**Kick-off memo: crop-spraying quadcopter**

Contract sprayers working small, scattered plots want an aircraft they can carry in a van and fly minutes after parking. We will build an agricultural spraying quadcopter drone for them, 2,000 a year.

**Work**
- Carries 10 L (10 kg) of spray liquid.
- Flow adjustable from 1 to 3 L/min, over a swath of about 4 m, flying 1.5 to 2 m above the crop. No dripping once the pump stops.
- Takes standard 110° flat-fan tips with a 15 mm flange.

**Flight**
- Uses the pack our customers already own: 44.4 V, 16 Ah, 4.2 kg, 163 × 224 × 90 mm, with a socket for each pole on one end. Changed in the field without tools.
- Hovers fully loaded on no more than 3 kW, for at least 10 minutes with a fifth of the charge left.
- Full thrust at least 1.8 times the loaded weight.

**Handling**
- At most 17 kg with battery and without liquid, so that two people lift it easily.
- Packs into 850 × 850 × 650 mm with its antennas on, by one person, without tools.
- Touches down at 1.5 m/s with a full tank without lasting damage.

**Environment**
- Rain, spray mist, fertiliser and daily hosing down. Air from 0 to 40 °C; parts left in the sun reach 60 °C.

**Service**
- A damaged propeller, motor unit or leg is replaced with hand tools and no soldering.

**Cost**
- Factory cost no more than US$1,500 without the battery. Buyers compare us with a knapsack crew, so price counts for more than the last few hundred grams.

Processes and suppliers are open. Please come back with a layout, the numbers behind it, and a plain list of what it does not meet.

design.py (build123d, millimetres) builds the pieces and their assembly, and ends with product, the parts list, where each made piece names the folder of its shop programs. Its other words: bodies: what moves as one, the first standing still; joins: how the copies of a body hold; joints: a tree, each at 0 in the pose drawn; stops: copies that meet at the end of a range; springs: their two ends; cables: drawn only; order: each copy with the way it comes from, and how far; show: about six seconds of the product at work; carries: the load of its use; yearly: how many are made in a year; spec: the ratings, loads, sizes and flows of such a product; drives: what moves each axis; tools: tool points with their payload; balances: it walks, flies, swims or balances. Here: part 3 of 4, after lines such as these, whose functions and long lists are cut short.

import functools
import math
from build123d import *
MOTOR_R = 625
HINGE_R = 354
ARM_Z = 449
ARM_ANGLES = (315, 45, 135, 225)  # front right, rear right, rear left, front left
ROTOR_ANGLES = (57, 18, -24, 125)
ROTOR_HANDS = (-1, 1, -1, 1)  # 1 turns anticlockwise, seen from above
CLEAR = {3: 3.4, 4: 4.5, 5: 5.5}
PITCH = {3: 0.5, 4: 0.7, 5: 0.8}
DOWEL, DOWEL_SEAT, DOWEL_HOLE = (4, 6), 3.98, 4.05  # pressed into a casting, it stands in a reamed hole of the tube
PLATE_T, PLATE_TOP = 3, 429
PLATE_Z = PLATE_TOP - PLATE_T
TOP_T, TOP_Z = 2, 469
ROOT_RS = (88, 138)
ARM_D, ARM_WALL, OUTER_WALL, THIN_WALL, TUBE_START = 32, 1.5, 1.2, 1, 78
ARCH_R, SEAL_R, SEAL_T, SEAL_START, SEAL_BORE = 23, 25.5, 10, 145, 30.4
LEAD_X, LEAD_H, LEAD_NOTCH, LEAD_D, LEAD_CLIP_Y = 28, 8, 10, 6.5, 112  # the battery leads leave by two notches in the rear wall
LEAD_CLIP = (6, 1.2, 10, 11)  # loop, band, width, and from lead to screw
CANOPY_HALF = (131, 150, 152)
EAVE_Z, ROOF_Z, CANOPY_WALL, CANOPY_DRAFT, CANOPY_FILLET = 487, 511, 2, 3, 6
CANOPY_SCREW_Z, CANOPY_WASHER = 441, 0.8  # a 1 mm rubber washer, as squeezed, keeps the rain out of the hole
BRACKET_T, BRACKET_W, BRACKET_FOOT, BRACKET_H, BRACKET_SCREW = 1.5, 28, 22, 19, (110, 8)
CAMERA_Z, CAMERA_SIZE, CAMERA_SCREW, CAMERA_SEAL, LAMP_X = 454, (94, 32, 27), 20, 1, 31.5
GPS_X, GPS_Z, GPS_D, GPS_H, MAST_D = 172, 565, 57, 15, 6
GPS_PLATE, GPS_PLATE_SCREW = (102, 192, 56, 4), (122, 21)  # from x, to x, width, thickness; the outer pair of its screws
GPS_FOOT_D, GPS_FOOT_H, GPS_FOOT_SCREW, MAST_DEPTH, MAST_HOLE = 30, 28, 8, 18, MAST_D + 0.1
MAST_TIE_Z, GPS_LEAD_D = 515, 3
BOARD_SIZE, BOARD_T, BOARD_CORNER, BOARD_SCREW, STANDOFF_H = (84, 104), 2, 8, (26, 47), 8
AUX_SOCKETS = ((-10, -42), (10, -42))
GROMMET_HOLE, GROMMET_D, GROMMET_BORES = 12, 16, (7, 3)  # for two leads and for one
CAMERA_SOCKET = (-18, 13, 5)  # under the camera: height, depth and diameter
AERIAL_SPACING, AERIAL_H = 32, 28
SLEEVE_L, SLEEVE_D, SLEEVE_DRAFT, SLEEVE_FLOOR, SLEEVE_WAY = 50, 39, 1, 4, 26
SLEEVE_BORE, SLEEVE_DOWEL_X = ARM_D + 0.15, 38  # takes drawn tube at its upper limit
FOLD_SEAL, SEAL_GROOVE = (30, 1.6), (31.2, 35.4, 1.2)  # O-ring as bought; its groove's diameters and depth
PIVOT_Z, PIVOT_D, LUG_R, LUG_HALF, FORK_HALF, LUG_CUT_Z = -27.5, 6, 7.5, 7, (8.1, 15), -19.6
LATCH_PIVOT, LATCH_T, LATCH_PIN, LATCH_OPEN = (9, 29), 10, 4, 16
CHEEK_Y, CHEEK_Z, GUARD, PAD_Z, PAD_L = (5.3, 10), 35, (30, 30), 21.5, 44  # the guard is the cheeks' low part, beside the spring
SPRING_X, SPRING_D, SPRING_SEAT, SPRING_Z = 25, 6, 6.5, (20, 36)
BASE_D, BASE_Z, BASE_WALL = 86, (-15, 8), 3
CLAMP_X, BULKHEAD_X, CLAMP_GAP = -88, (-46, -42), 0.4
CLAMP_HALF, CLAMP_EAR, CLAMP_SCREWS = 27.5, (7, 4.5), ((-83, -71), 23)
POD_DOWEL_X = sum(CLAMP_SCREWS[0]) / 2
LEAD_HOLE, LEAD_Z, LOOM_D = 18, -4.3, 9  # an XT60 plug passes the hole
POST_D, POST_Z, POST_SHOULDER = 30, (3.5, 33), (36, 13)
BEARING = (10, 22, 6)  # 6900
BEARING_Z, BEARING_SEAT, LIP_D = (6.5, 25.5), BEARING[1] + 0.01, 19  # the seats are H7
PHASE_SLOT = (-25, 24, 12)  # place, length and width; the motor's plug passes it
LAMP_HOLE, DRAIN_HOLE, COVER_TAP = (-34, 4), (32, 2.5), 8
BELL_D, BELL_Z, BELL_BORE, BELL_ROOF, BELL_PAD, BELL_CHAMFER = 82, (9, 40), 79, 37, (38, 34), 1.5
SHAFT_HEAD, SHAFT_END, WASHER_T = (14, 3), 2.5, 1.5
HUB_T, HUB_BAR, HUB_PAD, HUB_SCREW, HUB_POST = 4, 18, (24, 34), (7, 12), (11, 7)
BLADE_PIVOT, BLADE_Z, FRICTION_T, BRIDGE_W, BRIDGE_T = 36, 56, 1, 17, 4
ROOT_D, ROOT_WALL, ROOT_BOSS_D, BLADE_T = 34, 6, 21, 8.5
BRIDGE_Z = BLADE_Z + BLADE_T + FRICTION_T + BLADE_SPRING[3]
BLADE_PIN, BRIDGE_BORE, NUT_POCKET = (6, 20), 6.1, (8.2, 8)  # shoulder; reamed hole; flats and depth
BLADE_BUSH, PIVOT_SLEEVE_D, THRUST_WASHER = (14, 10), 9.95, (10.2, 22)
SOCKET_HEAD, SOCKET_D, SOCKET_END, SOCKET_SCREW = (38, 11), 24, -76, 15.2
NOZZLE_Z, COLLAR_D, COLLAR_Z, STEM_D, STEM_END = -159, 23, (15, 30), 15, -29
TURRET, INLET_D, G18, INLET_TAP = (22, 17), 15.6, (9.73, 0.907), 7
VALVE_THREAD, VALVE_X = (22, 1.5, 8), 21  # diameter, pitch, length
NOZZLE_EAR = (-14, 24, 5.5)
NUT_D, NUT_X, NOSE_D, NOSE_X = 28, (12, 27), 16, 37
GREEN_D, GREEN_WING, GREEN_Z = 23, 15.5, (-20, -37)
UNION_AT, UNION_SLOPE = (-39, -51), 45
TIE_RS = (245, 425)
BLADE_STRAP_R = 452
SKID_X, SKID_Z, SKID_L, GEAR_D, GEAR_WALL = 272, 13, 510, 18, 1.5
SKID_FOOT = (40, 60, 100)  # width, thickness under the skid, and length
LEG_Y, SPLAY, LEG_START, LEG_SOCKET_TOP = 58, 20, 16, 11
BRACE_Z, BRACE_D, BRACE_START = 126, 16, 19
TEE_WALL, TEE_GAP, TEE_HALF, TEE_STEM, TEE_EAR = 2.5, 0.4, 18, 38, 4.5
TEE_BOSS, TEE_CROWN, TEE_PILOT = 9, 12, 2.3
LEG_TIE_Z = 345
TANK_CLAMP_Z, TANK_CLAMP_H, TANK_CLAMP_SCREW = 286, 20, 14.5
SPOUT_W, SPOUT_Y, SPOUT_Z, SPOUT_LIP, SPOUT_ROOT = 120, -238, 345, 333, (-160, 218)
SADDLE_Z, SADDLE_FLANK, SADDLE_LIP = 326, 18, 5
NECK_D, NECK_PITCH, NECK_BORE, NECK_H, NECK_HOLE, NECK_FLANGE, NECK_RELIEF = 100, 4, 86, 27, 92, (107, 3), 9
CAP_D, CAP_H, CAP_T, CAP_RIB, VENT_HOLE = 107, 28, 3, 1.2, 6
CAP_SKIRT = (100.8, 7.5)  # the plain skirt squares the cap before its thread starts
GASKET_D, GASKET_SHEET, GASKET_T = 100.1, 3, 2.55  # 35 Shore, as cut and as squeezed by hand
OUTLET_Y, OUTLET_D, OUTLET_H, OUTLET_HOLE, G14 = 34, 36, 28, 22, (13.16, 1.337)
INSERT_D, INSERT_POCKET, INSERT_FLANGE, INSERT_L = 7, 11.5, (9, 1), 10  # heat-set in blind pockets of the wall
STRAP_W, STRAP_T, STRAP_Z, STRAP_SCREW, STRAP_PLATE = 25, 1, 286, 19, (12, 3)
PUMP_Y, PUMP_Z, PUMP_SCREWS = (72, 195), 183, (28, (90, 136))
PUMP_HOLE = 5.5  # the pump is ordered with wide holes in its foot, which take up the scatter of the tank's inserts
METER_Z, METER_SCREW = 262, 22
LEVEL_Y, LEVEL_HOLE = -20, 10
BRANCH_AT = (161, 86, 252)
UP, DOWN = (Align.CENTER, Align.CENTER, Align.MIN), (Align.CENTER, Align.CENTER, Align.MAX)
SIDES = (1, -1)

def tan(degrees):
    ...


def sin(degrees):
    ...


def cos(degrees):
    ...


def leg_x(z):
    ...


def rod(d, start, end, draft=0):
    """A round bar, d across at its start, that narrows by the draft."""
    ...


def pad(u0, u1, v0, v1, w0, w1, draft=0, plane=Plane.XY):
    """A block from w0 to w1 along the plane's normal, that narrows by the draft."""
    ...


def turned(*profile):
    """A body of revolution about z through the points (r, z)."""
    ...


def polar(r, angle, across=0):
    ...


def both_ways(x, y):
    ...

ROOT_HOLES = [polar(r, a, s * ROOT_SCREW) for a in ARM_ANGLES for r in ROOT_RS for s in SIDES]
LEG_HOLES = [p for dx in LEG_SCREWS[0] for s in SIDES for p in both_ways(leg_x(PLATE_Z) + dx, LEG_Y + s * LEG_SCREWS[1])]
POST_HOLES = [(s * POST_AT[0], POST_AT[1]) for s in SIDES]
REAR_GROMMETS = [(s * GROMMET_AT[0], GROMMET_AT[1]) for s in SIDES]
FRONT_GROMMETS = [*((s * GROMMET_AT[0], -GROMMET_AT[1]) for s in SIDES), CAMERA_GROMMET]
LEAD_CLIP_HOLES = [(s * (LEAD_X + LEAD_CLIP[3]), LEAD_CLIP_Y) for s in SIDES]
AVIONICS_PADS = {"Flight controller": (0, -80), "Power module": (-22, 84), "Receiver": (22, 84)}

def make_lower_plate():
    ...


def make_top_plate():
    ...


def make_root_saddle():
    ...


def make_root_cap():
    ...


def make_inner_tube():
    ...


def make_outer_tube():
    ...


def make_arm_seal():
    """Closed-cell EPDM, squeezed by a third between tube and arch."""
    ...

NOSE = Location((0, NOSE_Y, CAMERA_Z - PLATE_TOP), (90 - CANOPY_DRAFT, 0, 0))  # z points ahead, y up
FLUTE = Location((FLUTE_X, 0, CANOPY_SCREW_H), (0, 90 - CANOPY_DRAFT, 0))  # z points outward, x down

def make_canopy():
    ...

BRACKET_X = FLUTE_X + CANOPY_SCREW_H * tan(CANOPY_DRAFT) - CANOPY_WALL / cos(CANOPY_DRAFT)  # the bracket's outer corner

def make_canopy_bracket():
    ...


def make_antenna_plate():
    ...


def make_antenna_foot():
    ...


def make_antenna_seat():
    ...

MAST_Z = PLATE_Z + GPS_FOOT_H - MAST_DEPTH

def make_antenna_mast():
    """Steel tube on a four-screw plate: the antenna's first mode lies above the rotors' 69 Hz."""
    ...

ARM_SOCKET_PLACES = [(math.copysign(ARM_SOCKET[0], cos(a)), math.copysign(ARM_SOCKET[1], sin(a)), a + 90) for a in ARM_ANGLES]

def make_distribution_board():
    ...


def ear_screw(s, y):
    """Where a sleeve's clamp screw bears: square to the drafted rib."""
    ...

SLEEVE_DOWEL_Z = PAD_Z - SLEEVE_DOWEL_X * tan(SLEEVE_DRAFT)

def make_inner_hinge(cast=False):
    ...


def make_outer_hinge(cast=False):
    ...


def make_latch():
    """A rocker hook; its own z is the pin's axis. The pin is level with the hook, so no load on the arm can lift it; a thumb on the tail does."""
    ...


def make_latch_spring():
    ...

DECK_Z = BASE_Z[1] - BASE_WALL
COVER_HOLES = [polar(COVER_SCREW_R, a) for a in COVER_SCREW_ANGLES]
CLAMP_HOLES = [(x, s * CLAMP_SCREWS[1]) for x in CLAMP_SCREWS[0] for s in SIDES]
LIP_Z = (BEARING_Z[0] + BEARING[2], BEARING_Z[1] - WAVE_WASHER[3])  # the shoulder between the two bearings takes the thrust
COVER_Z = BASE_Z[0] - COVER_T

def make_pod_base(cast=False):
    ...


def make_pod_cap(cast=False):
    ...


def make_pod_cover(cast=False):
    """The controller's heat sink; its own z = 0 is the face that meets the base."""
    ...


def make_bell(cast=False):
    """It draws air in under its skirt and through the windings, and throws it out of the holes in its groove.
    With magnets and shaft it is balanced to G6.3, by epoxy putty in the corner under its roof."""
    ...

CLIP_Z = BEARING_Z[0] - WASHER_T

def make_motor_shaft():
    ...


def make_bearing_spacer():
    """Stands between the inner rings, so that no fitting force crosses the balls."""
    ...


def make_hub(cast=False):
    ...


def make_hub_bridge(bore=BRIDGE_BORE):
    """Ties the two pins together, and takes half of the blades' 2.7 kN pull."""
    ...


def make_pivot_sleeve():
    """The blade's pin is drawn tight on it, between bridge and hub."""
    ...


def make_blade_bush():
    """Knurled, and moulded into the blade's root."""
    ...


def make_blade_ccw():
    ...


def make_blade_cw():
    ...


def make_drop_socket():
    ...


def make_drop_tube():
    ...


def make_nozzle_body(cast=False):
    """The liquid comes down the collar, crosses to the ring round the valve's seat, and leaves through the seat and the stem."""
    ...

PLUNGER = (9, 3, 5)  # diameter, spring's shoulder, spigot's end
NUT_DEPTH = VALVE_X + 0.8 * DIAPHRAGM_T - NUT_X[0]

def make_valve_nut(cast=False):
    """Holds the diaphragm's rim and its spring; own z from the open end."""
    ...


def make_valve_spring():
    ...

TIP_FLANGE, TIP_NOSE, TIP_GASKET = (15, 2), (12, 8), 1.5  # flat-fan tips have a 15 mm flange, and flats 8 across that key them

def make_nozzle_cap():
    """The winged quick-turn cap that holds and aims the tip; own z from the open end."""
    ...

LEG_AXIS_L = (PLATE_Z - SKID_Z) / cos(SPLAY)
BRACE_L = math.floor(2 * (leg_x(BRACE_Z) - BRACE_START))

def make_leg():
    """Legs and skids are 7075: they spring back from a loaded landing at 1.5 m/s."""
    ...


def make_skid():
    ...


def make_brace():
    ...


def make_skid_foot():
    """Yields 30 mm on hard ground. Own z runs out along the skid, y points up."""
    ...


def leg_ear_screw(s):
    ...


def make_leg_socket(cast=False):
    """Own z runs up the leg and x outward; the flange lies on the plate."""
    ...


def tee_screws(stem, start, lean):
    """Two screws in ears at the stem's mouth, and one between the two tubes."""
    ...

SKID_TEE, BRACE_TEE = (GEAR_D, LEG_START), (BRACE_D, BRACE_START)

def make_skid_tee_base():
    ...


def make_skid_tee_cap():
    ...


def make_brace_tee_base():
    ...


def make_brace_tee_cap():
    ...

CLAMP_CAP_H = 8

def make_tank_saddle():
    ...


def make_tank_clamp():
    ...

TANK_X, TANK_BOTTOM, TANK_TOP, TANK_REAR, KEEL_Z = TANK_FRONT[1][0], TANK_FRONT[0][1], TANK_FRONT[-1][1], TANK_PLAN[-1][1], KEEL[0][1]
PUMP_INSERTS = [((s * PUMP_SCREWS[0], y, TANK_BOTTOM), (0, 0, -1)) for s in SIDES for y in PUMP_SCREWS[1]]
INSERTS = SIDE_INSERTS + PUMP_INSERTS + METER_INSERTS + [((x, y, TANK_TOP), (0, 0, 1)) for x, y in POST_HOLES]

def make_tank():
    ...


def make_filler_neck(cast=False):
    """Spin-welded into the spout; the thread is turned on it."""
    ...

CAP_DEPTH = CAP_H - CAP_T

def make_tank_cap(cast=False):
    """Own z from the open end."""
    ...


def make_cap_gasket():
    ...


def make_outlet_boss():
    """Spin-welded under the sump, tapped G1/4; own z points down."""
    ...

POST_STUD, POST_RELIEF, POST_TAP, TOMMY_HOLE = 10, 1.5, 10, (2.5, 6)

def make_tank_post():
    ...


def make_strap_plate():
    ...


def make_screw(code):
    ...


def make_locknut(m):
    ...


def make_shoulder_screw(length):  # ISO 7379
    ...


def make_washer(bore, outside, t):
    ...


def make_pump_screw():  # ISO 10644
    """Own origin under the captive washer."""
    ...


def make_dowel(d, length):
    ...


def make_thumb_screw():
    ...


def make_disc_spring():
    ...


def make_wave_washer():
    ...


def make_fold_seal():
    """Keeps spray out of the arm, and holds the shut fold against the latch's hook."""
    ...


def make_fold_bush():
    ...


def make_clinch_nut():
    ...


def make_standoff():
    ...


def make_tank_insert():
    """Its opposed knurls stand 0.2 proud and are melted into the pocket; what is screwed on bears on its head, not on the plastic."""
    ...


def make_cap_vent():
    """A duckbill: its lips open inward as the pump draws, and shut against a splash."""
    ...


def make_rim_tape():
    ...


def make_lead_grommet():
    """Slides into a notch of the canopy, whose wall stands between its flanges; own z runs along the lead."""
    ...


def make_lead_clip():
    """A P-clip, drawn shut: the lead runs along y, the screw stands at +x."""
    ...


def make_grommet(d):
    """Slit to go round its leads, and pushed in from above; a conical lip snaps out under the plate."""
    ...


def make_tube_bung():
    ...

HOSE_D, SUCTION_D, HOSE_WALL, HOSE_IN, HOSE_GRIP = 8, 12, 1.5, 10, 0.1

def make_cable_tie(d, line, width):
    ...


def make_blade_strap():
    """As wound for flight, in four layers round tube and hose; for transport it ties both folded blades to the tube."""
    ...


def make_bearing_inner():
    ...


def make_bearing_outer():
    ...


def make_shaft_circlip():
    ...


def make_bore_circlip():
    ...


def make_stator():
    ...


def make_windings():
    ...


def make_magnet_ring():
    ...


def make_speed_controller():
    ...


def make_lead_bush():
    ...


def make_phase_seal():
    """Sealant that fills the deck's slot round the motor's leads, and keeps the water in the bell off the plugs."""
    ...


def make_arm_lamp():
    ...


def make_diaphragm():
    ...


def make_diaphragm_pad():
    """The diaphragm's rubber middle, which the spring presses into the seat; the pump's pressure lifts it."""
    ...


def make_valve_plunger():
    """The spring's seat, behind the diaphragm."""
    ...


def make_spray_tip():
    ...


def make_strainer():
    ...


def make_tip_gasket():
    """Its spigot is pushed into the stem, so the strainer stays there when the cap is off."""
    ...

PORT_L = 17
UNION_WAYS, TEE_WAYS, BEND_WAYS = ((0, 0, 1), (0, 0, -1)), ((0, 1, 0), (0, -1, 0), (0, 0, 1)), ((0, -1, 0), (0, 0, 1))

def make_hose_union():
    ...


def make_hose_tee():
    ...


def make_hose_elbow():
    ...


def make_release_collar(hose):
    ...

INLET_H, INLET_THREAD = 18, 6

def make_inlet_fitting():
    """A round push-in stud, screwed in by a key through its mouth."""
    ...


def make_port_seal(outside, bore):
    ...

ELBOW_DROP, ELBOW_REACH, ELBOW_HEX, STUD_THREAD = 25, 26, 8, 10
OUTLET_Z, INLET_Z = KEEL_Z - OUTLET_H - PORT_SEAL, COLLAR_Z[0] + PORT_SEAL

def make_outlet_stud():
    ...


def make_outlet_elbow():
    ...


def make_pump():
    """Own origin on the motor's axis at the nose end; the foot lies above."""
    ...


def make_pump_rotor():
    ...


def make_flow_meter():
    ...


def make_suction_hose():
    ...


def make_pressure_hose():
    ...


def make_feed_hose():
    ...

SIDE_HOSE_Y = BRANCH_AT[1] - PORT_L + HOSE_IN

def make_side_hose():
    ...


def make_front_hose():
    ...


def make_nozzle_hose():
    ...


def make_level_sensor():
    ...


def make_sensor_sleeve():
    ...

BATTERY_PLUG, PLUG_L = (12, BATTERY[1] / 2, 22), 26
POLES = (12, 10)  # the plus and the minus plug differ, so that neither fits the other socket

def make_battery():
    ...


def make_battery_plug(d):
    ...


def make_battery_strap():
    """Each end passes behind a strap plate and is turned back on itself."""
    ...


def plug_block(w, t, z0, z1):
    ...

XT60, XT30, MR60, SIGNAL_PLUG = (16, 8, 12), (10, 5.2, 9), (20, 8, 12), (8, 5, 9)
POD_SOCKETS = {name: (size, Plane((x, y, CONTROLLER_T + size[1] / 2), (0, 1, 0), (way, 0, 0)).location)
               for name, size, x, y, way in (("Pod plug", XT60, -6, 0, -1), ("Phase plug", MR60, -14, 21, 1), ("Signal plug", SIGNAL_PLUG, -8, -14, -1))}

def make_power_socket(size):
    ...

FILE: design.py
def make_power_plug(size):
    w, t, h = size
    return plug_block(w - 1.96, t - 1.96, -h / 2, 0) + plug_block(w, t, 0, h / 2)


AVIONICS = {"Flight controller": (72, 46, 18), "Power module": (40, 54, 14), "Receiver": (40, 52, 13)}


def make_avionics_box(name):
    w, length, h = AVIONICS[name]
    with BuildPart() as box:
        Box(w, length, h, align=UP)
        fillet(box.edges().filter_by(Axis.Z), 3)
        chamfer(box.edges().group_by(Axis.Z)[-1], 1)
        for s in SIDES:  # rows of sockets
            add(pad(-w / 2 + 6, w / 2 - 6, *sorted((s * length / 2, s * (length / 2 - 4))), 3, h - 4), mode=Mode.SUBTRACT)
    return box.part


def make_aerial():
    """A quarter-wave stub on an angled socket, under the plastic canopy; own x points out of the receiver."""
    with BuildPart() as aerial:
        add([rod(8, (0, 0, 0), (5, 0, 0)), rod(5, (5, 0, 0), (10, 0, 0)), rod(7, (10, 0, -4), (10, 0, AERIAL_H - 4), 1.5)])
        fillet(aerial.edges().sort_by(Axis.Z)[-1], 2)
    return aerial.part


def make_camera_plug():
    d = CAMERA_SOCKET[2]
    return turned((0, -6), (d / 2 - 0.4, -6), (d / 2 + 0.02, -5.6), (d / 2 + 0.02, 0), (d / 2 + 0.8, 0), (d / 2 + 0.8, 3), (d / 2 - 0.5, 5), (0, 5))


def make_camera():
    """Own z points ahead."""
    w, h, depth = CAMERA_SIZE
    with BuildPart() as camera:
        with BuildSketch():
            SlotOverall(w, h)
        extrude(amount=depth)
        chamfer(camera.edges().group_by(Axis.Z)[-1], 2)
        fillet(camera.edges().group_by(Axis.Z)[0], 5)
        add(pad(-28, 28, 2, depth - 3, -h / 2 + 2, -h / 2 - 5, 25, Plane.XZ))
        under, ahead, socket = CAMERA_SOCKET
        add(pad(-24, 24, 4, depth - 4, h / 2 - 2, -under, 25, Plane.XZ))
        add(rod(socket, (0, under, ahead), (0, under + 6, ahead)), mode=Mode.SUBTRACT)
        add([rod(22, (s * LAMP_X, 0, depth), (s * LAMP_X, 0, depth - 3), 25) for s in SIDES], mode=Mode.SUBTRACT)
        add(rod(18, (0, 0, depth), (0, 0, depth + 4), 15))
        add([rod(9, (0, 0, depth + 2), (0, 0, depth + 4)), *(rod(3, (s * CAMERA_SCREW, 0, 0), (s * CAMERA_SCREW, 0, 8)) for s in SIDES)], mode=Mode.SUBTRACT)
    return camera.part


def make_camera_gasket():
    with BuildPart() as gasket:
        with BuildSketch():
            SlotOverall(CAMERA_SIZE[0] - 12, CAMERA_SIZE[1] - 12)
            with Locations((CAMERA_SCREW, 0), (-CAMERA_SCREW, 0)):
                Circle(CLEAR[3] / 2, mode=Mode.SUBTRACT)
        extrude(amount=CAMERA_SEAL / 0.8)
    return gasket.part


def make_lens(d, h):
    return turned((0, 0), (d / 2, 0), (d / 2, h / 2), (d / 3, 0.85 * h), (0, h))


def make_antenna():
    r = GPS_D / 2
    with BuildPart() as disc:
        with BuildSketch(Plane.XZ):
            with BuildLine():
                Polyline((r - 10, GPS_H - 1.2), (r - 10.5, GPS_H - 1.8), (r - 11, GPS_H - 1))
                ThreePointArc((r - 11, GPS_H - 1), (r / 3, GPS_H - 0.3), (0, GPS_H))
                Polyline((0, GPS_H), (0, 0), (r - 9, 0))
                Spline((r - 9, 0), (r - 2, 2.5), (r, 6), (r - 3, 10.5), (r - 10, GPS_H - 1.2))
            make_face()
        revolve(axis=Axis.Z)
        add(rod(6, (0, -r + 4, 6), (0, -r - 4, 6)))  # the lead leaves here
    return disc.part


def make_skid_plug():
    r = GEAR_D / 2
    root, rib = r - GEAR_WALL - 0.3, r - GEAR_WALL + 0.3
    return turned((0, 1.5), (r - 1, 1.5), (r, 0.5), (r, 0), (root, 0), *[p for z in (-1, -4, -7) for p in ((root, z), (rib, z), (root, z - 2.5))], (root - 0.5, -10), (r - 3.5, -10), (r - 3.5, -1), (0, -1))


# ---------------------------------------------------------------- where the copies stand

def facing(at, way, x=None):
    """A place whose own z points along the way."""
    return (Plane(at, x, way) if x else Plane(at, z_dir=way)).location


def within(frames, *places):
    return [frame * place for frame in frames for place in places]


FLIP = Rot(180, 0, 0)
STAND = Pos(0, 0, SKID_FOOT[1] + GEAR_D / 2 - SKID_Z)  # raises the whole aircraft, so that its foam feet stand on the floor
ALONG = facing((0, 0, 0), (1, 0, 0), (0, 1, 0))  # own z along x, own y up
ACROSS = Rot(90, 0, 0)  # own z toward -y, own y up
HALVES = [Rot(0, 0, 0), Rot(0, 0, 180)]
ARMS = [Pos(0, 0, ARM_Z) * Rot(0, 0, a) for a in ARM_ANGLES]
HINGES, PODS = within(ARMS, Pos(HINGE_R, 0, 0)), within(ARMS, Pos(MOTOR_R, 0, 0))
ROTORS = [Pos(*polar(MOTOR_R, a), ARM_Z) * Rot(0, 0, turn) for a, turn in zip(ARM_ANGLES, ROTOR_ANGLES)]
PIVOTS = within(ROTORS, *within(HALVES, Pos(BLADE_PIVOT, 0, BLADE_Z)))
NOZZLES = within(PODS, Pos(0, 0, NOZZLE_Z))
UNIONS = within(PODS, facing((UNION_AT[0], 0, UNION_AT[1]), (-cos(UNION_SLOPE), 0, sin(UNION_SLOPE))))
LEGS = within(HALVES, *[Pos(leg_x(PLATE_Z), s * LEG_Y, PLATE_Z) * Rot(0, -SPLAY, 0) for s in SIDES])
SKID_TEES = {s: within(LEGS, facing((0, 0, -LEG_AXIS_L), (s, 0, 0), (0, s, 0))) for s in SIDES}
BRACE_TEES = {(s, y): facing((s * leg_x(BRACE_Z), -LEG_Y, BRACE_Z), (0, y, 0), (y * sin(SPLAY), 0, -s * y * cos(SPLAY))) for s in SIDES for y in SIDES}
TANK_CLAMPS = within(HALVES, *[facing((leg_x(TANK_CLAMP_Z), s * LEG_Y, TANK_CLAMP_Z), (1, 0, 0), (0, 0, 1)) for s in SIDES])
CANOPY = Pos(0, 0, PLATE_TOP)
CAMERA = CANOPY * NOSE * Pos(0, 0, CAMERA_SEAL)
PUMP = Pos(0, PUMP_Y[0], PUMP_Z)
METER = facing((0, TANK_REAR + INSERT_FLANGE[1], METER_Z), (0, 1, 0), (1, 0, 0))
INLETS = within(NOZZLES, Pos(0, 0, INLET_Z))
REAR_WALL_Y = CANOPY_HALF[1] - CANOPY_WALL / 2 - LEAD_H * tan(CANOPY_DRAFT)
CORNERS = ((1, -1), (1, 1), (-1, 1), (-1, -1))  # in the order of the arms
BRANCHES = [Pos(x * BRANCH_AT[0], y * BRANCH_AT[1], BRANCH_AT[2]) for x, y in CORNERS]
BOARD_Z = PLATE_TOP + STANDOFF_H
BOARD_TOP = BOARD_Z + BOARD_T
ARM_SOCKETS = [Pos(x, y, BOARD_TOP) * Rot(0, 0, turn) for x, y, turn in ARM_SOCKET_PLACES]
CAP_Z = SPOUT_Z + NECK_H + GASKET_T - CAP_DEPTH
DECK_TOP = TOP_Z + TOP_T
TEE_CAPS = [(place, tee_screws(*SKID_TEE, 0)) for place in SKID_TEES[1]] + [(BRACE_TEES[s, -s], tee_screws(*BRACE_TEE, -SPLAY)) for s in SIDES]
STRAP_PLATES = [facing((s * (TANK_X + STRAP_T), 0, STRAP_Z), (s, 0, 0), (0, 1, 0)) for s in SIDES]
CONTROLLERS = within(PODS, Pos(0, 0, BASE_Z[0]))
SPRAY_CAPS = [Pos(place.position) * Pos(0, 0, GREEN_Z[0]) * FLIP for place in NOZZLES]
LEG_TIES = [facing((x * leg_x(LEG_TIE_Z), y * LEG_Y, LEG_TIE_Z), (-x * sin(SPLAY), 0, cos(SPLAY)), (-y * cos(SPLAY), 0, -x * y * sin(SPLAY))) for x, y in CORNERS]
RECEIVER_AT, RECEIVER_SIZE = AVIONICS_PADS["Receiver"], AVIONICS["Receiver"]


def collars(frames, ways):
    return within(frames, *[facing(Vector(way) * PORT_L, way) for way in ways])


PLACES = {
    "Lower plate": [Pos(0, 0, PLATE_Z)],
    "Top plate": [Pos(0, 0, TOP_Z)],
    "Root saddle": within(ARMS, *[Pos(r, 0, PLATE_TOP - ARM_Z) for r in ROOT_RS]),
    "Root cap": within(ARMS, *[Pos(r, 0, TOP_Z - ARM_Z) * FLIP for r in ROOT_RS]),
    "Saddle screw": [Pos(x, y, PLATE_Z) * FLIP for x, y in ROOT_HOLES],
    "Top plate screw": [Pos(x, y, DECK_TOP) for x, y in ROOT_HOLES],
    "Root dowel": within(ARMS, Pos(ROOT_RS[0], 0, PLATE_TOP - ARM_Z)),
    "Grommet": [Pos(x, y, PLATE_TOP) for x, y in REAR_GROMMETS],
    "Small grommet": [Pos(x, y, PLATE_TOP) for x, y in FRONT_GROMMETS],
    "Rim tape": [CANOPY],
    "Lead grommet": [Pos(s * LEAD_X, REAR_WALL_Y, PLATE_TOP + LEAD_H) * ACROSS for s in SIDES],
    "Lead clip": [Pos(s * LEAD_X, LEAD_CLIP_Y, PLATE_TOP) * turn for s, turn in zip(SIDES, HALVES)],
    "Lead clip screw": [Pos(x, y, PLATE_Z) * FLIP for x, y in LEAD_CLIP_HOLES],
    "Lead clip nut": [Pos(x, y, PLATE_TOP + 2 * LEAD_CLIP[1]) for x, y in LEAD_CLIP_HOLES],
    "Standoff": [Pos(x, y, PLATE_TOP) for x, y in both_ways(*BOARD_SCREW)],
    "Standoff screw": [Pos(x, y, PLATE_Z) * FLIP for x, y in both_ways(*BOARD_SCREW)],
    "Distribution board": [Pos(0, 0, BOARD_Z)],
    "Board screw": [Pos(x, y, BOARD_TOP) for x, y in both_ways(*BOARD_SCREW)],
    "Arm socket": ARM_SOCKETS,
    "Arm plug": within(ARM_SOCKETS, Pos(0, 0, XT60[2])),
    "Supply socket": [Pos(x, y, BOARD_TOP) for x, y in AUX_SOCKETS],
    "Supply plug": [Pos(x, y, BOARD_TOP + XT30[2]) for x, y in AUX_SOCKETS],
    **{name: [Pos(*at, DECK_TOP)] for name, at in AVIONICS_PADS.items()},
    "Aerial": [Pos(RECEIVER_AT[0] + RECEIVER_SIZE[0] / 2, RECEIVER_AT[1] + s * AERIAL_SPACING / 2, DECK_TOP + RECEIVER_SIZE[2] / 2) for s in SIDES],
    "Canopy": [CANOPY],
    "Canopy bracket": within(HALVES, Pos(BRACKET_X, 0, PLATE_TOP)),
    "Clinch nut": within(HALVES, CANOPY * FLUTE * Pos(0, 0, -CANOPY_WALL - BRACKET_T) * FLIP),
    "Canopy washer": within(HALVES, CANOPY * FLUTE),
    "Canopy screw": within(HALVES, CANOPY * FLUTE * Pos(0, 0, CANOPY_WASHER)),
    "Bracket screw": within(HALVES, *[Pos(BRACKET_SCREW[0], s * BRACKET_SCREW[1], PLATE_TOP + BRACKET_T) for s in SIDES]),
    "Bracket nut": within(HALVES, *[Pos(BRACKET_SCREW[0], s * BRACKET_SCREW[1], PLATE_Z - GPS_PLATE[3]) * FLIP for s in SIDES]),
    "Camera": [CAMERA],
    "Camera gasket": [CAMERA * FLIP],
    "Camera lamp": [CAMERA * Pos(s * LAMP_X, 0, CAMERA_SIZE[2] - 3) for s in SIDES],
    "Camera lens": [CAMERA * Pos(0, 0, CAMERA_SIZE[2] + 2)],
    "Camera screw": [CAMERA * Pos(s * CAMERA_SCREW, 0, -CAMERA_SEAL - CANOPY_WALL) * FLIP for s in SIDES],
    "Camera plug": [CAMERA * facing((0, *CAMERA_SOCKET[:2]), (0, -1, 0))],
    "Antenna plate": within(HALVES, Pos(0, 0, PLATE_Z - GPS_PLATE[3])),
    "Antenna plate screw": [Pos(x, y, PLATE_TOP) for x, y in both_ways(*GPS_PLATE_SCREW)],
    "Antenna plate nut": [Pos(x, y, PLATE_Z - GPS_PLATE[3]) * FLIP for x, y in both_ways(*GPS_PLATE_SCREW)],
    "Antenna foot": within(HALVES, Pos(GPS_X, 0, PLATE_Z)),
    "Foot screw": within(HALVES, *[Pos(GPS_X + x, y, PLATE_Z + 3) for x, y in both_ways(GPS_FOOT_SCREW, GPS_FOOT_SCREW)]),
    "Foot nut": within(HALVES, *[Pos(GPS_X + x, y, PLATE_Z - GPS_PLATE[3]) * FLIP for x, y in both_ways(GPS_FOOT_SCREW, GPS_FOOT_SCREW)]),
    "Antenna mast": within(HALVES, Pos(GPS_X, 0, MAST_Z)),
    "Antenna seat": within(HALVES, Pos(GPS_X, 0, GPS_Z) * FLIP),
    "Antenna": [Pos(s * GPS_X, 0, GPS_Z) for s in SIDES],
    "Mast tie": [Pos(s * GPS_X, 0, MAST_TIE_Z) for s in SIDES],
    "Inner tube": within(ARMS, Pos(TUBE_START, 0, 0) * ALONG),
    "Tube bung": within(ARMS, Pos(TUBE_START, 0, 0) * ALONG),
    "Arm seal": within(ARMS, Pos(SEAL_START, 0, 0) * ALONG),
    "Inner tie": within(ARMS, Pos(TIE_RS[0], 0, 0) * ALONG),
    "Outer tie": within(ARMS, Pos(TIE_RS[1], 0, 0) * ALONG),
    "Blade strap": within(ARMS, Pos(BLADE_STRAP_R, 0, 0) * ALONG),
    "Inner hinge": HINGES,
    "Outer hinge": HINGES,
    "Inner sleeve screw": within(HINGES, *[ear_screw(-1, y) for y in SIDES]),
    "Outer sleeve screw": within(HINGES, *[ear_screw(1, y) for y in SIDES]),
    "Inner sleeve dowel": within(HINGES, Pos(-SLEEVE_DOWEL_X, 0, SLEEVE_DOWEL_Z - DOWEL[1] - 0.5)),
    "Outer sleeve dowel": within(HINGES, Pos(SLEEVE_DOWEL_X, 0, SLEEVE_DOWEL_Z - DOWEL[1] - 0.5)),
    "Fold seal": within(HINGES, Pos(-SEAL_GROOVE[2] / 2, 0, 0) * ALONG),
    "Fold bush": within(HINGES, *[facing((0, s * LUG_HALF, PIVOT_Z), (0, s, 0)) for s in SIDES]),
    "Fold pin": within(HINGES, facing((0, -FORK_HALF[1], PIVOT_Z), (0, 1, 0))),
    "Fold washer": within(HINGES, *[facing((0, -FORK_HALF[1] - k, PIVOT_Z), (0, -1, 0)) for k in range(2)]),
    "Fold nut": within(HINGES, facing((0, -FORK_HALF[1] - 2, PIVOT_Z), (0, -1, 0))),
    "Latch": within(HINGES, ACROSS),
    "Latch pin": within(HINGES, facing((LATCH_PIVOT[0], -CHEEK_Y[1], LATCH_PIVOT[1]), (0, 1, 0))),
    "Latch spring": within(HINGES, Pos(SPRING_X, 0, SPRING_Z[0])),
    "Outer tube": within(HINGES, Pos(SLEEVE_FLOOR, 0, 0) * ALONG),
    "Pod base": PODS,
    "Pod dowel": within(PODS, Pos(POD_DOWEL_X, 0, -SLEEVE_D / 2)),
    "Lead bush": within(PODS, facing((BULKHEAD_X[0], 0, LEAD_Z), (-1, 0, 0))),
    "Pod cap": PODS,
    "Pod clamp screw": within(PODS, *[Pos(x, y, CLAMP_GAP + CLAMP_EAR[1]) for x, y in CLAMP_HOLES]),
    "Pod cover": within(PODS, Pos(0, 0, BASE_Z[0])),
    "Cover screw": within(PODS, *[Pos(x, y, COVER_Z) * FLIP for x, y in COVER_HOLES]),
    "Speed controller": CONTROLLERS,
    **{name: within(CONTROLLERS, place * Pos(0, 0, size[2])) for name, (size, place) in POD_SOCKETS.items()},
    "Arm lamp": within(PODS, Pos(LAMP_HOLE[0], 0, COVER_Z)),
    "Stator": within(PODS, Pos(0, 0, POST_SHOULDER[1])),
    "Windings": within(PODS, Pos(0, 0, POST_SHOULDER[1])),
    "Phase seal": within(PODS, Pos(PHASE_SLOT[0], 0, DECK_Z + BASE_WALL / 2)),
    "Bearing outer ring": within(PODS, *[Pos(0, 0, z) for z in BEARING_Z]),
    "Bearing inner ring": within(PODS, *[Pos(0, 0, z) for z in BEARING_Z]),
    "Bearing spacer": within(PODS, Pos(0, 0, BEARING_Z[0] + BEARING[2])),
    "Wave washer": within(PODS, Pos(0, 0, LIP_Z[1])),
    "Bore circlip": within(PODS, Pos(0, 0, BEARING_Z[0] - 1)),
    "Bell": ROTORS,
    "Magnet ring": within(ROTORS, Pos(0, 0, POST_SHOULDER[1])),
    "Motor shaft": ROTORS,
    "Shaft washer": within(ROTORS, Pos(0, 0, CLIP_Z)),
    "Shaft circlip": within(ROTORS, Pos(0, 0, CLIP_Z - 1)),
    "Hub": within(ROTORS, Pos(0, 0, BELL_Z[1])),
    "Hub screw": within(ROTORS, *[Pos(x, y, BELL_Z[1] + HUB_T) for x, y in both_ways(*HUB_SCREW)]),
    "Hub bridge": within(ROTORS, Pos(0, 0, BRIDGE_Z)),
    "Blade CW": [place for k, place in enumerate(PIVOTS) if ROTOR_HANDS[k // 2] < 0],
    "Blade CCW": [place for k, place in enumerate(PIVOTS) if ROTOR_HANDS[k // 2] > 0],
    "Lower blade washer": within(PIVOTS, Pos(0, 0, -FRICTION_T)),
    "Upper blade washer": within(PIVOTS, Pos(0, 0, BLADE_T)),
    "Blade bush": PIVOTS,
    "Pivot sleeve": within(PIVOTS, Pos(0, 0, -FRICTION_T)),
    "Blade spring": within(PIVOTS, Pos(0, 0, BLADE_T + FRICTION_T)),
    "Blade pin": within(PIVOTS, Pos(0, 0, BRIDGE_Z + BRIDGE_T - BLADE_PIN[1] - BLADE_Z)),
    "Blade nut": within(PIVOTS, Pos(0, 0, BELL_Z[1] + NUT_POCKET[1] - BLADE_Z) * FLIP),
    "Drop socket": within(PODS, Pos(0, 0, COVER_Z)),
    "Drop socket screw": within(PODS, *[Pos(0, s * SOCKET_SCREW, COVER_Z - SOCKET_HEAD[1]) * FLIP for s in SIDES]),
    "Drop tube": within(NOZZLES, Pos(0, 0, COLLAR_Z[0])),
    "Nozzle body": NOZZLES,
    "Inlet fitting": INLETS,
    "Inlet seal": INLETS,
    "Inlet collar": within(INLETS, Pos(0, 0, INLET_H)),
    "Nozzle screw": within(NOZZLES, facing((NOZZLE_EAR[0], NOZZLE_EAR[2], NOZZLE_EAR[1]), (0, 1, 0))),
    "Nozzle screw nut": within(NOZZLES, facing((NOZZLE_EAR[0], -NOZZLE_EAR[2], NOZZLE_EAR[1]), (0, -1, 0))),
    "Diaphragm": within(NOZZLES, Pos(VALVE_X, 0, 0) * ALONG),
    "Diaphragm pad": within(NOZZLES, Pos(VALVE_X, 0, 0) * ALONG),
    "Valve plunger": within(NOZZLES, Pos(VALVE_X, 0, 0) * ALONG),
    "Valve spring": within(NOZZLES, Pos(VALVE_X + PLUNGER[1], 0, 0) * ALONG),
    "Valve nut": within(NOZZLES, Pos(NUT_X[0], 0, 0) * ALONG),
    "Strainer": within(NOZZLES, Pos(0, 0, STEM_END - TIP_GASKET)),
    "Tip gasket": within(NOZZLES, Pos(0, 0, STEM_END - TIP_GASKET)),
    "Spray tip": [Pos(place.position) * Pos(0, 0, STEM_END - TIP_GASKET) * FLIP for place in NOZZLES],
    "Nozzle cap": SPRAY_CAPS,
    "Hose union": UNIONS,
    "Union collar": collars(UNIONS, UNION_WAYS),
    "Leg socket": LEGS,
    "Leg socket screw": [Pos(x, y, PLATE_TOP) for x, y in LEG_HOLES],
    "Leg clamp screw": within(LEGS, *[leg_ear_screw(s) for s in SIDES]),
    "Leg": within(LEGS, Pos(0, 0, -LEG_SOCKET_TOP) * FLIP),
    "Leg tie": LEG_TIES,
    "Skid": within(HALVES, Pos(SKID_X, SKID_L / 2, SKID_Z) * ACROSS),
    "Skid foot": within(HALVES, *[facing((SKID_X, s * (SKID_L / 2 - SKID_FOOT[2]), SKID_Z), (0, s, 0), (-s, 0, 0)) for s in SIDES]),
    "Skid plug": within(HALVES, *[facing((SKID_X, s * SKID_L / 2, SKID_Z), (0, s, 0)) for s in SIDES]),
    "Skid tee base": SKID_TEES[-1],
    "Skid tee cap": SKID_TEES[1],
    "Brace": [Pos(-BRACE_L / 2, -LEG_Y, BRACE_Z) * ALONG],
    "Brace tee base": [BRACE_TEES[s, s] for s in SIDES],
    "Brace tee cap": [BRACE_TEES[s, -s] for s in SIDES],
    "Tee ear screw": [place * Pos(x, y, TEE_EAR) for place, holes in TEE_CAPS for x, y in holes[:2]],
    "Tee crown screw": [place * Pos(*holes[2], TEE_CROWN) for place, holes in TEE_CAPS],
    "Tank": [Location()],
    "Tank insert": [facing(*insert) for insert in INSERTS],
    "Tank saddle": TANK_CLAMPS,
    "Tank clamp": TANK_CLAMPS,
    "Tank clamp screw": within(TANK_CLAMPS, *[Pos(0, s * TANK_CLAMP_SCREW, CLAMP_CAP_H) for s in SIDES]),
    "Tank post": [Pos(x, y, TANK_TOP + INSERT_FLANGE[1]) for x, y in POST_HOLES],
    "Post screw": [Pos(x, y, PLATE_TOP) for x, y in POST_HOLES],
    "Filler neck": [Pos(0, SPOUT_Y, SPOUT_Z)],
    "Cap gasket": [Pos(0, SPOUT_Y, CAP_Z + CAP_DEPTH - GASKET_SHEET)],
    "Tank cap": [Pos(0, SPOUT_Y, CAP_Z)],
    "Cap vent": [Pos(0, SPOUT_Y, CAP_Z + CAP_H)],
    "Outlet boss": [Pos(0, OUTLET_Y, KEEL_Z) * FLIP],
    "Outlet stud": [Pos(0, OUTLET_Y, OUTLET_Z) * FLIP],
    "Outlet seal": [Pos(0, OUTLET_Y, OUTLET_Z) * FLIP],
    "Outlet elbow": [Pos(0, OUTLET_Y, OUTLET_Z - ELBOW_DROP)],
    "Outlet collar": [Pos(ELBOW_REACH, OUTLET_Y, OUTLET_Z - ELBOW_DROP) * ALONG],
    "Level sensor": [Pos(0, LEVEL_Y, KEEL_Z) * FLIP],
    "Sensor sleeve": [Pos(0, LEVEL_Y, KEEL_Z) * FLIP],
    "Pump": [PUMP],
    "Pump rotor": [PUMP],
    "Pump screw": [facing(*insert) * Pos(0, 0, INSERT_FLANGE[1] + 2) for insert in PUMP_INSERTS],
    "Flow meter": [METER],
    "Meter screw": [METER * Pos(s * METER_SCREW, 0, 2) for s in SIDES],
    "Hose tee": [BRANCHES[k] for k in (0, 1, 3)],
    "Tee collar": collars([BRANCHES[k] for k in (0, 1, 3)], TEE_WAYS),
    "Suction hose": [Location()],
    "Pressure hose": [Location()],
    "Feed hose": [Location()],
    "Side hose": within(HALVES, Pos(BRANCH_AT[0], SIDE_HOSE_Y, BRANCH_AT[2]) * ACROSS),
    "Front hose": [Location()],
    "Nozzle hose": PODS,
    "Hose elbow": [BRANCHES[2]],
    "Elbow collar": collars([BRANCHES[2]], BEND_WAYS),
    "Battery": [Pos(0, 0, SADDLE_Z)],
    "Plus plug": [Pos(0, 0, SADDLE_Z) * facing(BATTERY_PLUG, (0, 1, 0))],
    "Minus plug": [Pos(-2 * BATTERY_PLUG[0], 0, SADDLE_Z) * facing(BATTERY_PLUG, (0, 1, 0))],
    "Battery strap": [Location()],
    "Strap plate": STRAP_PLATES,
    "Strap screw": within(STRAP_PLATES, *[Pos(s * STRAP_SCREW, 0, STRAP_PLATE[1]) for s in SIDES]),
}

# Screws in tapped metal go in with medium threadlocker, M3 to 0.6 N m and M4 to 1.2 N m; those that bear on plastic to half of that
# The M3 screws across a slit take 1.2 N m, and the blade pins 5 N m
SCREWS = {
    "Saddle screw": "ISO7380 M4x10", "Top plate screw": "ISO4762 M4x30", "Standoff screw": "ISO7380 M3x6", "Board screw": "ISO7380 M3x5", "Antenna plate screw": "ISO4762 M3x12", "Bracket screw": "ISO4762 M3x14",
    "Camera screw": "ISO7380 M3x8", "Foot screw": "ISO4762 M3x12", "Inner sleeve screw": "ISO4762 M3x10", "Outer sleeve screw": "ISO4762 M3x10", "Pod clamp screw": "ISO4762 M4x12", "Cover screw": "ISO7380 M3x10",
    "Hub screw": "ISO4762 M3x10", "Drop socket screw": "ISO4762 M3x16", "Nozzle screw": "ISO4762 M3x16", "Leg socket screw": "ISO7380 M3x8", "Leg clamp screw": "ISO4762 M3x10", "Tee ear screw": "TAPPING 2.9x13",
    "Tee crown screw": "TAPPING 2.9x22", "Tank clamp screw": "ISO4762 M4x40", "Post screw": "ISO7380 M4x10", "Meter screw": "ISO7380 M4x12", "Strap screw": "ISO7380 M4x12",
    "Lead clip screw": "ISO7380 M4x12",
}
LOCKNUTS = {"Bracket nut": 3, "Antenna plate nut": 3, "Foot nut": 3, "Nozzle screw nut": 3, "Lead clip nut": 4, "Fold nut": 5, "Blade nut": 5}


def copies(name, shape=None):
    shape = shape or (make_screw(SCREWS[name]) if name in SCREWS else make_locknut(LOCKNUTS[name]))
    return [STAND * place * shape for place in PLACES[name]]


if __name__ == "__main__":
    assembly = Compound(children=[
        *copies("Lower plate", make_lower_plate()),  # Lower plate
        *copies("Top plate", make_top_plate()),  # Top plate
        *copies("Root saddle", make_root_saddle()),  # Root saddle
        *copies("Root cap", make_root_cap()),  # Root cap
        *copies("Saddle screw"),  # Saddle screw
        *copies("Top plate screw"),  # Top plate screw
        *copies("Root dowel", make_dowel(*DOWEL)),  # Root dowel
        *copies("Grommet", make_grommet(GROMMET_BORES[0])),  # Grommet
        *copies("Small grommet", make_grommet(GROMMET_BORES[1])),  # Small grommet
        *copies("Rim tape", make_rim_tape()),  # Rim tape
        *copies("Lead grommet", make_lead_grommet()),  # Lead grommet
        *copies("Lead clip", make_lead_clip()),  # Lead clip
        *copies("Lead clip screw"),  # Lead clip screw
        *copies("Lead clip nut"),  # Lead clip nut
        *copies("Standoff", make_standoff()),  # Standoff
        *copies("Standoff screw"),  # Standoff screw
        *copies("Distribution board", make_distribution_board()),  # Distribution board
        *copies("Board screw"),  # Board screw
        *copies("Arm socket", make_power_socket(XT60)),  # Arm socket
        *copies("Arm plug", make_power_plug(XT60)),  # Arm plug
        *copies("Supply socket", make_power_socket(XT30)),  # Supply socket
        *copies("Supply plug", make_power_plug(XT30)),  # Supply plug
        *copies("Flight controller", make_avionics_box("Flight controller")),  # Flight controller
        *copies("Power module", make_avionics_box("Power module")),  # Power module
        *copies("Receiver", make_avionics_box("Receiver")),  # Receiver
        *copies("Aerial", make_aerial()),  # Aerial
        *copies("Canopy", make_canopy()),  # Canopy
        *copies("Canopy bracket", make_canopy_bracket()),  # Canopy bracket
        *copies("Clinch nut", make_clinch_nut()),  # Clinch nut
        *copies("Canopy washer", make_washer(3, 6, 1)),  # Canopy washer
        *copies("Canopy screw", make_thumb_screw()),  # Canopy screw
        *copies("Bracket screw"),  # Bracket screw
        *copies("Bracket nut"),  # Bracket nut
        *copies("Camera", make_camera()),  # Camera
        *copies("Camera gasket", make_camera_gasket()),  # Camera gasket
        *copies("Camera lamp", make_lens(18, 3)),  # Camera lamp
        *copies("Camera lens", make_lens(9, 2)),  # Camera lens
        *copies("Camera screw"),  # Camera screw
        *copies("Camera plug", make_camera_plug()),  # Camera plug
        *copies("Antenna plate", make_antenna_plate()),  # Antenna plate
        *copies("Antenna plate screw"),  # Antenna plate screw
        *copies("Antenna plate nut"),  # Antenna plate nut
        *copies("Antenna foot", make_antenna_foot()),  # Antenna foot
        *copies("Foot screw"),  # Foot screw
        *copies("Foot nut"),  # Foot nut
        *copies("Antenna mast", make_antenna_mast()),  # Antenna mast
        *copies("Antenna seat", make_antenna_seat()),  # Antenna seat
        *copies("Antenna", make_antenna()),  # Antenna
        *copies("Mast tie", make_cable_tie(MAST_D, GPS_LEAD_D, 2.5)),  # Mast tie
        *copies("Inner tube", make_inner_tube()),  # Inner tube
        *copies("Tube bung", make_tube_bung()),  # Tube bung
        *copies("Arm seal", make_arm_seal()),  # Arm seal

        *copies("Inner tie", make_cable_tie(ARM_D, HOSE_D, 3.6)),  # Inner tie
        *copies("Outer tie", make_cable_tie(ARM_D, HOSE_D, 3.6)),  # Outer tie
        *copies("Blade strap", make_blade_strap()),  # Blade strap
        *copies("Inner hinge", make_inner_hinge()),  # Inner hinge
        *copies("Outer hinge", make_outer_hinge()),  # Outer hinge
        *copies("Inner sleeve screw"),  # Inner sleeve screw
        *copies("Outer sleeve screw"),  # Outer sleeve screw
        *copies("Inner sleeve dowel", make_dowel(*DOWEL)),  # Inner sleeve dowel
        *copies("Outer sleeve dowel", make_dowel(*DOWEL)),  # Outer sleeve dowel
        *copies("Fold seal", make_fold_seal()),  # Fold seal
        *copies("Fold bush", make_fold_bush()),  # Fold bush
        *copies("Fold pin", make_shoulder_screw(2 * FORK_HALF[1])),  # Fold pin
        *copies("Fold washer", make_washer(5.3, 10, 1)),  # Fold washer
        *copies("Fold nut"),  # Fold nut
        *copies("Latch", make_latch()),  # Latch
        *copies("Latch pin", make_dowel(LATCH_PIN, 2 * CHEEK_Y[1])),  # Latch pin
        *copies("Latch spring", make_latch_spring()),  # Latch spring
        *copies("Outer tube", make_outer_tube()),  # Outer tube
        *copies("Pod base", make_pod_base()),  # Pod base
        *copies("Pod dowel", make_dowel(*DOWEL)),  # Pod dowel
        *copies("Lead bush", make_lead_bush()),  # Lead bush
        *copies("Phase seal", make_phase_seal()),  # Phase seal
        *copies("Pod cap", make_pod_cap()),  # Pod cap
        *copies("Pod clamp screw"),  # Pod clamp screw
        *copies("Pod cover", make_pod_cover()),  # Pod cover
        *copies("Cover screw"),  # Cover screw
        *copies("Speed controller", make_speed_controller()),  # Speed controller
        *copies("Pod plug", make_power_plug(XT60)),  # Pod plug
        *copies("Phase plug", make_power_plug(MR60)),  # Phase plug
        *copies("Signal plug", make_power_plug(SIGNAL_PLUG)),  # Signal plug
        *copies("Arm lamp", make_arm_lamp()),  # Arm lamp
        *copies("Stator", make_stator()),  # Stator
        *copies("Windings", make_windings()),  # Windings
        *copies("Bearing outer ring", make_bearing_outer()),  # Bearing outer ring
        *copies("Bearing inner ring", make_bearing_inner()),  # Bearing inner ring
        *copies("Bearing spacer", make_bearing_spacer()),  # Bearing spacer
        *copies("Wave washer", make_wave_washer()),  # Wave washer
        *copies("Bore circlip", make_bore_circlip()),  # Bore circlip
        *copies("Bell", make_bell()),  # Bell
        *copies("Magnet ring", make_magnet_ring()),  # Magnet ring
        *copies("Motor shaft", make_motor_shaft()),  # Motor shaft
        *copies("Shaft washer", make_washer(10.05, 13, WASHER_T)),  # Shaft washer
        *copies("Shaft circlip", make_shaft_circlip()),  # Shaft circlip
        *copies("Hub", make_hub()),  # Hub
        *copies("Hub screw"),  # Hub screw
        *copies("Hub bridge", make_hub_bridge()),  # Hub bridge
        *copies("Blade CW", make_blade_cw()),  # Blade CW
        *copies("Blade CCW", make_blade_ccw()),  # Blade CCW
        *copies("Lower blade washer", make_washer(*THRUST_WASHER, FRICTION_T)),  # Lower blade washer
        *copies("Upper blade washer", make_washer(*THRUST_WASHER, FRICTION_T)),  # Upper blade washer
        *copies("Blade bush", make_blade_bush()),  # Blade bush
        *copies("Pivot sleeve", make_pivot_sleeve()),  # Pivot sleeve
        *copies("Blade spring", make_disc_spring()),  # Blade spring
        *copies("Blade pin", make_shoulder_screw(BLADE_PIN[1])),  # Blade pin
        *copies("Blade nut"),  # Blade nut
        *copies("Drop socket", make_drop_socket()),  # Drop socket
        *copies("Drop socket screw"),  # Drop socket screw
        *copies("Drop tube", make_drop_tube()),  # Drop tube
        *copies("Nozzle body", make_nozzle_body()),  # Nozzle body
        *copies("Inlet fitting", make_inlet_fitting()),  # Inlet fitting
        *copies("Inlet seal", make_port_seal(13.8, G18[0])),  # Inlet seal
        *copies("Inlet collar", make_release_collar(HOSE_D)),  # Inlet collar
        *copies("Nozzle screw"),  # Nozzle screw
        *copies("Nozzle screw nut"),  # Nozzle screw nut
        *copies("Diaphragm", make_diaphragm()),  # Diaphragm
        *copies("Diaphragm pad", make_diaphragm_pad()),  # Diaphragm pad
        *copies("Valve plunger", make_valve_plunger()),  # Valve plunger
        *copies("Valve spring", make_valve_spring()),  # Valve spring
        *copies("Valve nut", make_valve_nut()),  # Valve nut
        *copies("Strainer", make_strainer()),  # Strainer
        *copies("Tip gasket", make_tip_gasket()),  # Tip gasket
        *copies("Spray tip", make_spray_tip()),  # Spray tip
        *copies("Nozzle cap", make_nozzle_cap()),  # Nozzle cap
        *copies("Hose union", make_hose_union()),  # Hose union
        *copies("Union collar", make_release_collar(HOSE_D)),  # Union collar
        *copies("Leg socket", make_leg_socket()),  # Leg socket
        *copies("Leg socket screw"),  # Leg socket screw
        *copies("Leg clamp screw"),  # Leg clamp screw
        *copies("Leg", make_leg()),  # Leg
        *copies("Leg tie", make_cable_tie(GEAR_D, HOSE_D, 3.6)),  # Leg tie
        *copies("Skid", make_skid()),  # Skid
        *copies("Skid foot", make_skid_foot()),  # Skid foot
        *copies("Skid plug", make_skid_plug()),  # Skid plug
        *copies("Skid tee base", make_skid_tee_base()),  # Skid tee base
        *copies("Skid tee cap", make_skid_tee_cap()),  # Skid tee cap
        *copies("Brace", make_brace()),  # Brace
        *copies("Brace tee base", make_brace_tee_base()),  # Brace tee base
        *copies("Brace tee cap", make_brace_tee_cap()),  # Brace tee cap
        *copies("Tee ear screw"),  # Tee ear screw
        *copies("Tee crown screw"),  # Tee crown screw
        *copies("Tank", make_tank()),  # Tank
        *copies("Tank insert", make_tank_insert()),  # Tank insert
        *copies("Tank saddle", make_tank_saddle()),  # Tank saddle
        *copies("Tank clamp", make_tank_clamp()),  # Tank clamp
        *copies("Tank clamp screw"),  # Tank clamp screw
        *copies("Tank post", make_tank_post()),  # Tank post
        *copies("Post screw"),  # Post screw
        *copies("Filler neck", make_filler_neck()),  # Filler neck
        *copies("Cap gasket", make_cap_gasket()),  # Cap gasket
        *copies("Tank cap", make_tank_cap()),  # Tank cap
        *copies("Cap vent", make_cap_vent()),  # Cap vent
        *copies("Outlet boss", make_outlet_boss()),  # Outlet boss
        *copies("Outlet stud", make_outlet_stud()),  # Outlet stud
        *copies("Outlet seal", make_port_seal(17, G14[0])),  # Outlet seal
        *copies("Outlet elbow", make_outlet_elbow()),  # Outlet elbow
        *copies("Outlet collar", make_release_collar(12)),  # Outlet collar
        *copies("Level sensor", make_level_sensor()),  # Level sensor
        *copies("Sensor sleeve", make_sensor_sleeve()),  # Sensor sleeve
        *copies("Pump", make_pump()),  # Pump
        *copies("Pump rotor", make_pump_rotor()),  # Pump rotor
        *copies("Pump screw", make_pump_screw()),  # Pump screw
        *copies("Flow meter", make_flow_meter()),  # Flow meter
        *copies("Meter screw"),  # Meter screw
        *copies("Hose tee", make_hose_tee()),  # Hose tee
        *copies("Tee collar", make_release_collar(HOSE_D)),  # Tee collar
        *copies("Suction hose", make_suction_hose()),  # Suction hose
        *copies("Pressure hose", make_pressure_hose()),  # Pressure hose
        *copies("Feed hose", make_feed_hose()),  # Feed hose
        *copies("Side hose", make_side_hose()),  # Side hose
        *copies("Front hose", make_front_hose()),  # Front hose
        *copies("Nozzle hose", make_nozzle_hose()),  # Nozzle hose
        *copies("Hose elbow", make_hose_elbow()),  # Hose elbow
        *copies("Elbow collar", make_release_collar(HOSE_D)),  # Elbow collar
        *copies("Battery", make_battery()),  # Battery
        *copies("Plus plug", make_battery_plug(POLES[0])),  # Plus plug
        *copies("Minus plug", make_battery_plug(POLES[1])),  # Minus plug
        *copies("Battery strap", make_battery_strap()),  # Battery strap
        *copies("Strap plate", make_strap_plate()),  # Strap plate
        *copies("Strap screw"),  # Strap screw
    ])


# ---------------------------------------------------------------- the product

ALLOY, STRONG_ALLOY, CASTING, NYLON, POLYESTER, STAINLESS = "aluminium 6061-T6", "aluminium 7075-T6", "aluminium A380", "PA6-GF30", "PBT-GF30", "stainless steel 304"
BLACK, ANODISED, BLACK_PLASTIC, BLUE, NATURAL = "#1e1e21 paint", "#2a2a2d anodised aluminium", "#1b1b1d plastic", "#3f6fe0 plastic", "#eeeeea plastic"


def made(name, material, finish, **more):
    return {name: {"folder": name.lower().replace(" ", "_"), "material": material, "finish": finish, **more}}


def bought(name, what, material=None, finish=None, grams=None, **more):
    return {name: {key: value for key, value in {"bought": what, "material": material, "finish": finish, "grams": grams, **more}.items() if value is not None}}


def thread(male, d, start, end, pitch=None):
    return {"male": male, "d": d, "pitch": pitch or PITCH[d], "from": list(start), "to": list(end)}


MOTOR = "frameless brushless outrunner motor 72 x 20, 100 rpm/V, 60 V 80 A, 5 N m peak"
CAMERA_UNIT = "camera 720p with two LED lamps, 12 V 6 W"
RECEIVER_UNIT = "2.4 GHz control and video receiver with two aerials, 12 V 4 W"
PUMP_UNIT = f"brushless motor with diaphragm pump head and driver, 44.4 V 80 W, for packs to 60 V, 3 l/min at 5.5 bar, IP67, fixing holes {PUMP_HOLE}"
VALVE_UNIT = "anti-drip valve diaphragm 20 mm with spring seat"
LEVEL_UNIT = "optical level sensor 5 V with sealing sleeve"
OUTLET_UNIT = "push-in elbow G1/4, long, with sealing ring, 12 mm tube, 10 bar"
INLET_UNIT = "push-in stud G1/8, round body with key socket and sealing ring, 8 mm tube, 10 bar"
STRAINER_UNIT = "nozzle strainer, 50 mesh, with its gasket"
UNION_UNIT, TEE_UNIT, BEND_UNIT = (f"push-in {kind} for 8 mm hose, 10 bar" for kind in ("union", "tee", "union elbow"))
HOSES = {"Suction hose": SUCTION_D, **dict.fromkeys(("Pressure hose", "Feed hose", "Side hose", "Front hose", "Nozzle hose"), HOSE_D)}
HOSE_FINISH = "#e3eae4 plastic"
SHOULDER_THREAD = [thread(True, 5, (0, 0, -2.4), (0, 0, -9.5))]

PIECES = {
    **made("Lower plate", ALLOY, ANODISED), **made("Top plate", ALLOY, ANODISED), **made("Root saddle", CASTING, BLACK), **made("Root cap", CASTING, BLACK),
    **made("Inner tube", ALLOY, ANODISED), **made("Outer tube", ALLOY, ANODISED), **made("Arm seal", "foam", "black rubber"),
    **made("Canopy", "ASA", "#f6f5f8 plastic"), **made("Canopy bracket", "aluminium 5052-H32", "aluminium"), **made("Distribution board", "FR4", "green"),
    **made("Antenna plate", ALLOY, ANODISED), **made("Antenna foot", ALLOY, ANODISED), **made("Antenna mast", STAINLESS, "stainless steel"), **made("Antenna seat", ALLOY, ANODISED),
    **made("Inner hinge", CASTING, BLACK), **made("Outer hinge", CASTING, BLACK), **made("Latch", ALLOY, ANODISED), **made("Latch spring", STAINLESS, "stainless steel"),
    **made("Pod base", CASTING, BLACK), **made("Pod cap", CASTING, BLACK), **made("Pod cover", CASTING, BLACK),
    **made("Bell", CASTING, BLACK), **made("Motor shaft", "stainless steel 420", "stainless steel"), **made("Bearing spacer", ALLOY, "aluminium"),
    **made("Hub", CASTING, BLACK), **made("Hub bridge", ALLOY, ANODISED), **made("Blade CW", POLYESTER, "#37383a plastic"), **made("Blade CCW", POLYESTER, "#37383a plastic"),
    **made("Blade bush", "brass C360", "brass"), **made("Pivot sleeve", "stainless steel 303", "stainless steel"),
    **made("Drop socket", NYLON, "#2a2b2e plastic"), **made("Drop tube", ALLOY, ANODISED), **made("Valve spring", STAINLESS, "stainless steel"),
    **made("Nozzle body", "PP-GF30", BLACK_PLASTIC, threads=[thread(True, VALVE_THREAD[0], (VALVE_X - 1, 0, 0), (VALVE_X - VALVE_THREAD[2], 0, 0), VALVE_THREAD[1]),
                                                             thread(False, G18[0], (0, 0, COLLAR_Z[0]), (0, 0, COLLAR_Z[0] - INLET_TAP), G18[1])]),
    **made("Valve nut", "PP-GF30", BLACK_PLASTIC, threads=[thread(False, VALVE_THREAD[0], (0, 0, 0), (0, 0, NUT_DEPTH), VALVE_THREAD[1])]),
    **made("Nozzle cap", "acetal (POM)", "#17b783 plastic"),
    **made("Leg socket", CASTING, BLACK), **made("Leg", STRONG_ALLOY, ANODISED), **made("Skid", STRONG_ALLOY, ANODISED), **made("Brace", ALLOY, ANODISED), **made("Skid foot", "foam", "#45464b rubber"),
    **made("Skid tee base", NYLON, BLACK_PLASTIC), **made("Skid tee cap", NYLON, BLACK_PLASTIC), **made("Brace tee base", NYLON, BLACK_PLASTIC), **made("Brace tee cap", NYLON, BLACK_PLASTIC),
    **made("Tank", "HDPE", NATURAL), **made("Tank saddle", NYLON, BLACK_PLASTIC), **made("Tank clamp", NYLON, BLACK_PLASTIC), **made("Tank post", ALLOY, ANODISED, threads=[thread(True, 4, (0, 0, -POST_RELIEF), (0, 0, -POST_STUD))]),
    **made("Filler neck", "HDPE", NATURAL, threads=[thread(True, NECK_D, (0, 0, NECK_FLANGE[1] + NECK_RELIEF), (0, 0, NECK_H - 2), NECK_PITCH)]),
    **made("Tank cap", "PP", NATURAL, threads=[thread(False, NECK_D, (0, 0, CAP_SKIRT[1]), (0, 0, CAP_DEPTH), NECK_PITCH)]),
    **made("Cap gasket", "rubber EPDM", "black rubber"), **made("Outlet boss", "HDPE", NATURAL), **made("Strap plate", ALLOY, ANODISED),
    **{name: {"bought": code, "finish": "stainless steel"} for name, code in SCREWS.items()},
    **{name: {"bought": f"ISO10511 M{m}", "finish": "stainless steel"} for name, m in LOCKNUTS.items()},
    **bought("Fold washer", "ISO7089 M5", finish="stainless steel"),
    **bought("Latch pin", "ISO2338 4x20", finish="stainless steel"), **bought("Clinch nut", "CLINCH M3"),
    **{f"{where} dowel": {"bought": "ISO2338 4x6", "finish": "stainless steel"} for where in ("Root", "Inner sleeve", "Outer sleeve", "Pod")},
    **bought("Fold seal", "ORING {}x{}".format(*FOLD_SEAL)),
    **bought("Canopy screw", "knurled thumb screw M3 x 6, with collar, head 12 x 7.5", "stainless steel 303", "stainless steel", 3.5, threads=[thread(True, 3, (0, 0, 0), (0, 0, -6))]),
    **bought("Bearing outer ring", "BEARING 6900"), **bought("Bearing inner ring", "BEARING 6900"),
    **bought("Fold pin", "shoulder screw 6 x 30, M5, ISO 7379, stainless", "stainless steel", "stainless steel", 10.4, threads=SHOULDER_THREAD),
    **bought("Blade pin", "shoulder screw 6 x 20, M5, ISO 7379, 12.9, black zinc flake", "alloy steel 12.9", "blackened steel", 8.2, threads=SHOULDER_THREAD),
    **bought("Fold bush", "flanged plain bush 6 x 8 x 7, flange 12, steel-backed PTFE", "steel with bronze and PTFE lining", "steel", 1.6),
    **{f"{side} blade washer": {"bought": "plastic thrust washer 10.2 x 22 x 1", "material": "acetal (POM)", "finish": BLACK_PLASTIC, "grams": 0.42} for side in ("Lower", "Upper")},
    **bought("Blade spring", "disc spring DIN 2093 C, 20 x 10.2 x 0.5, 254 N, stainless", "stainless spring steel", "stainless steel", 0.91, flexible=True),
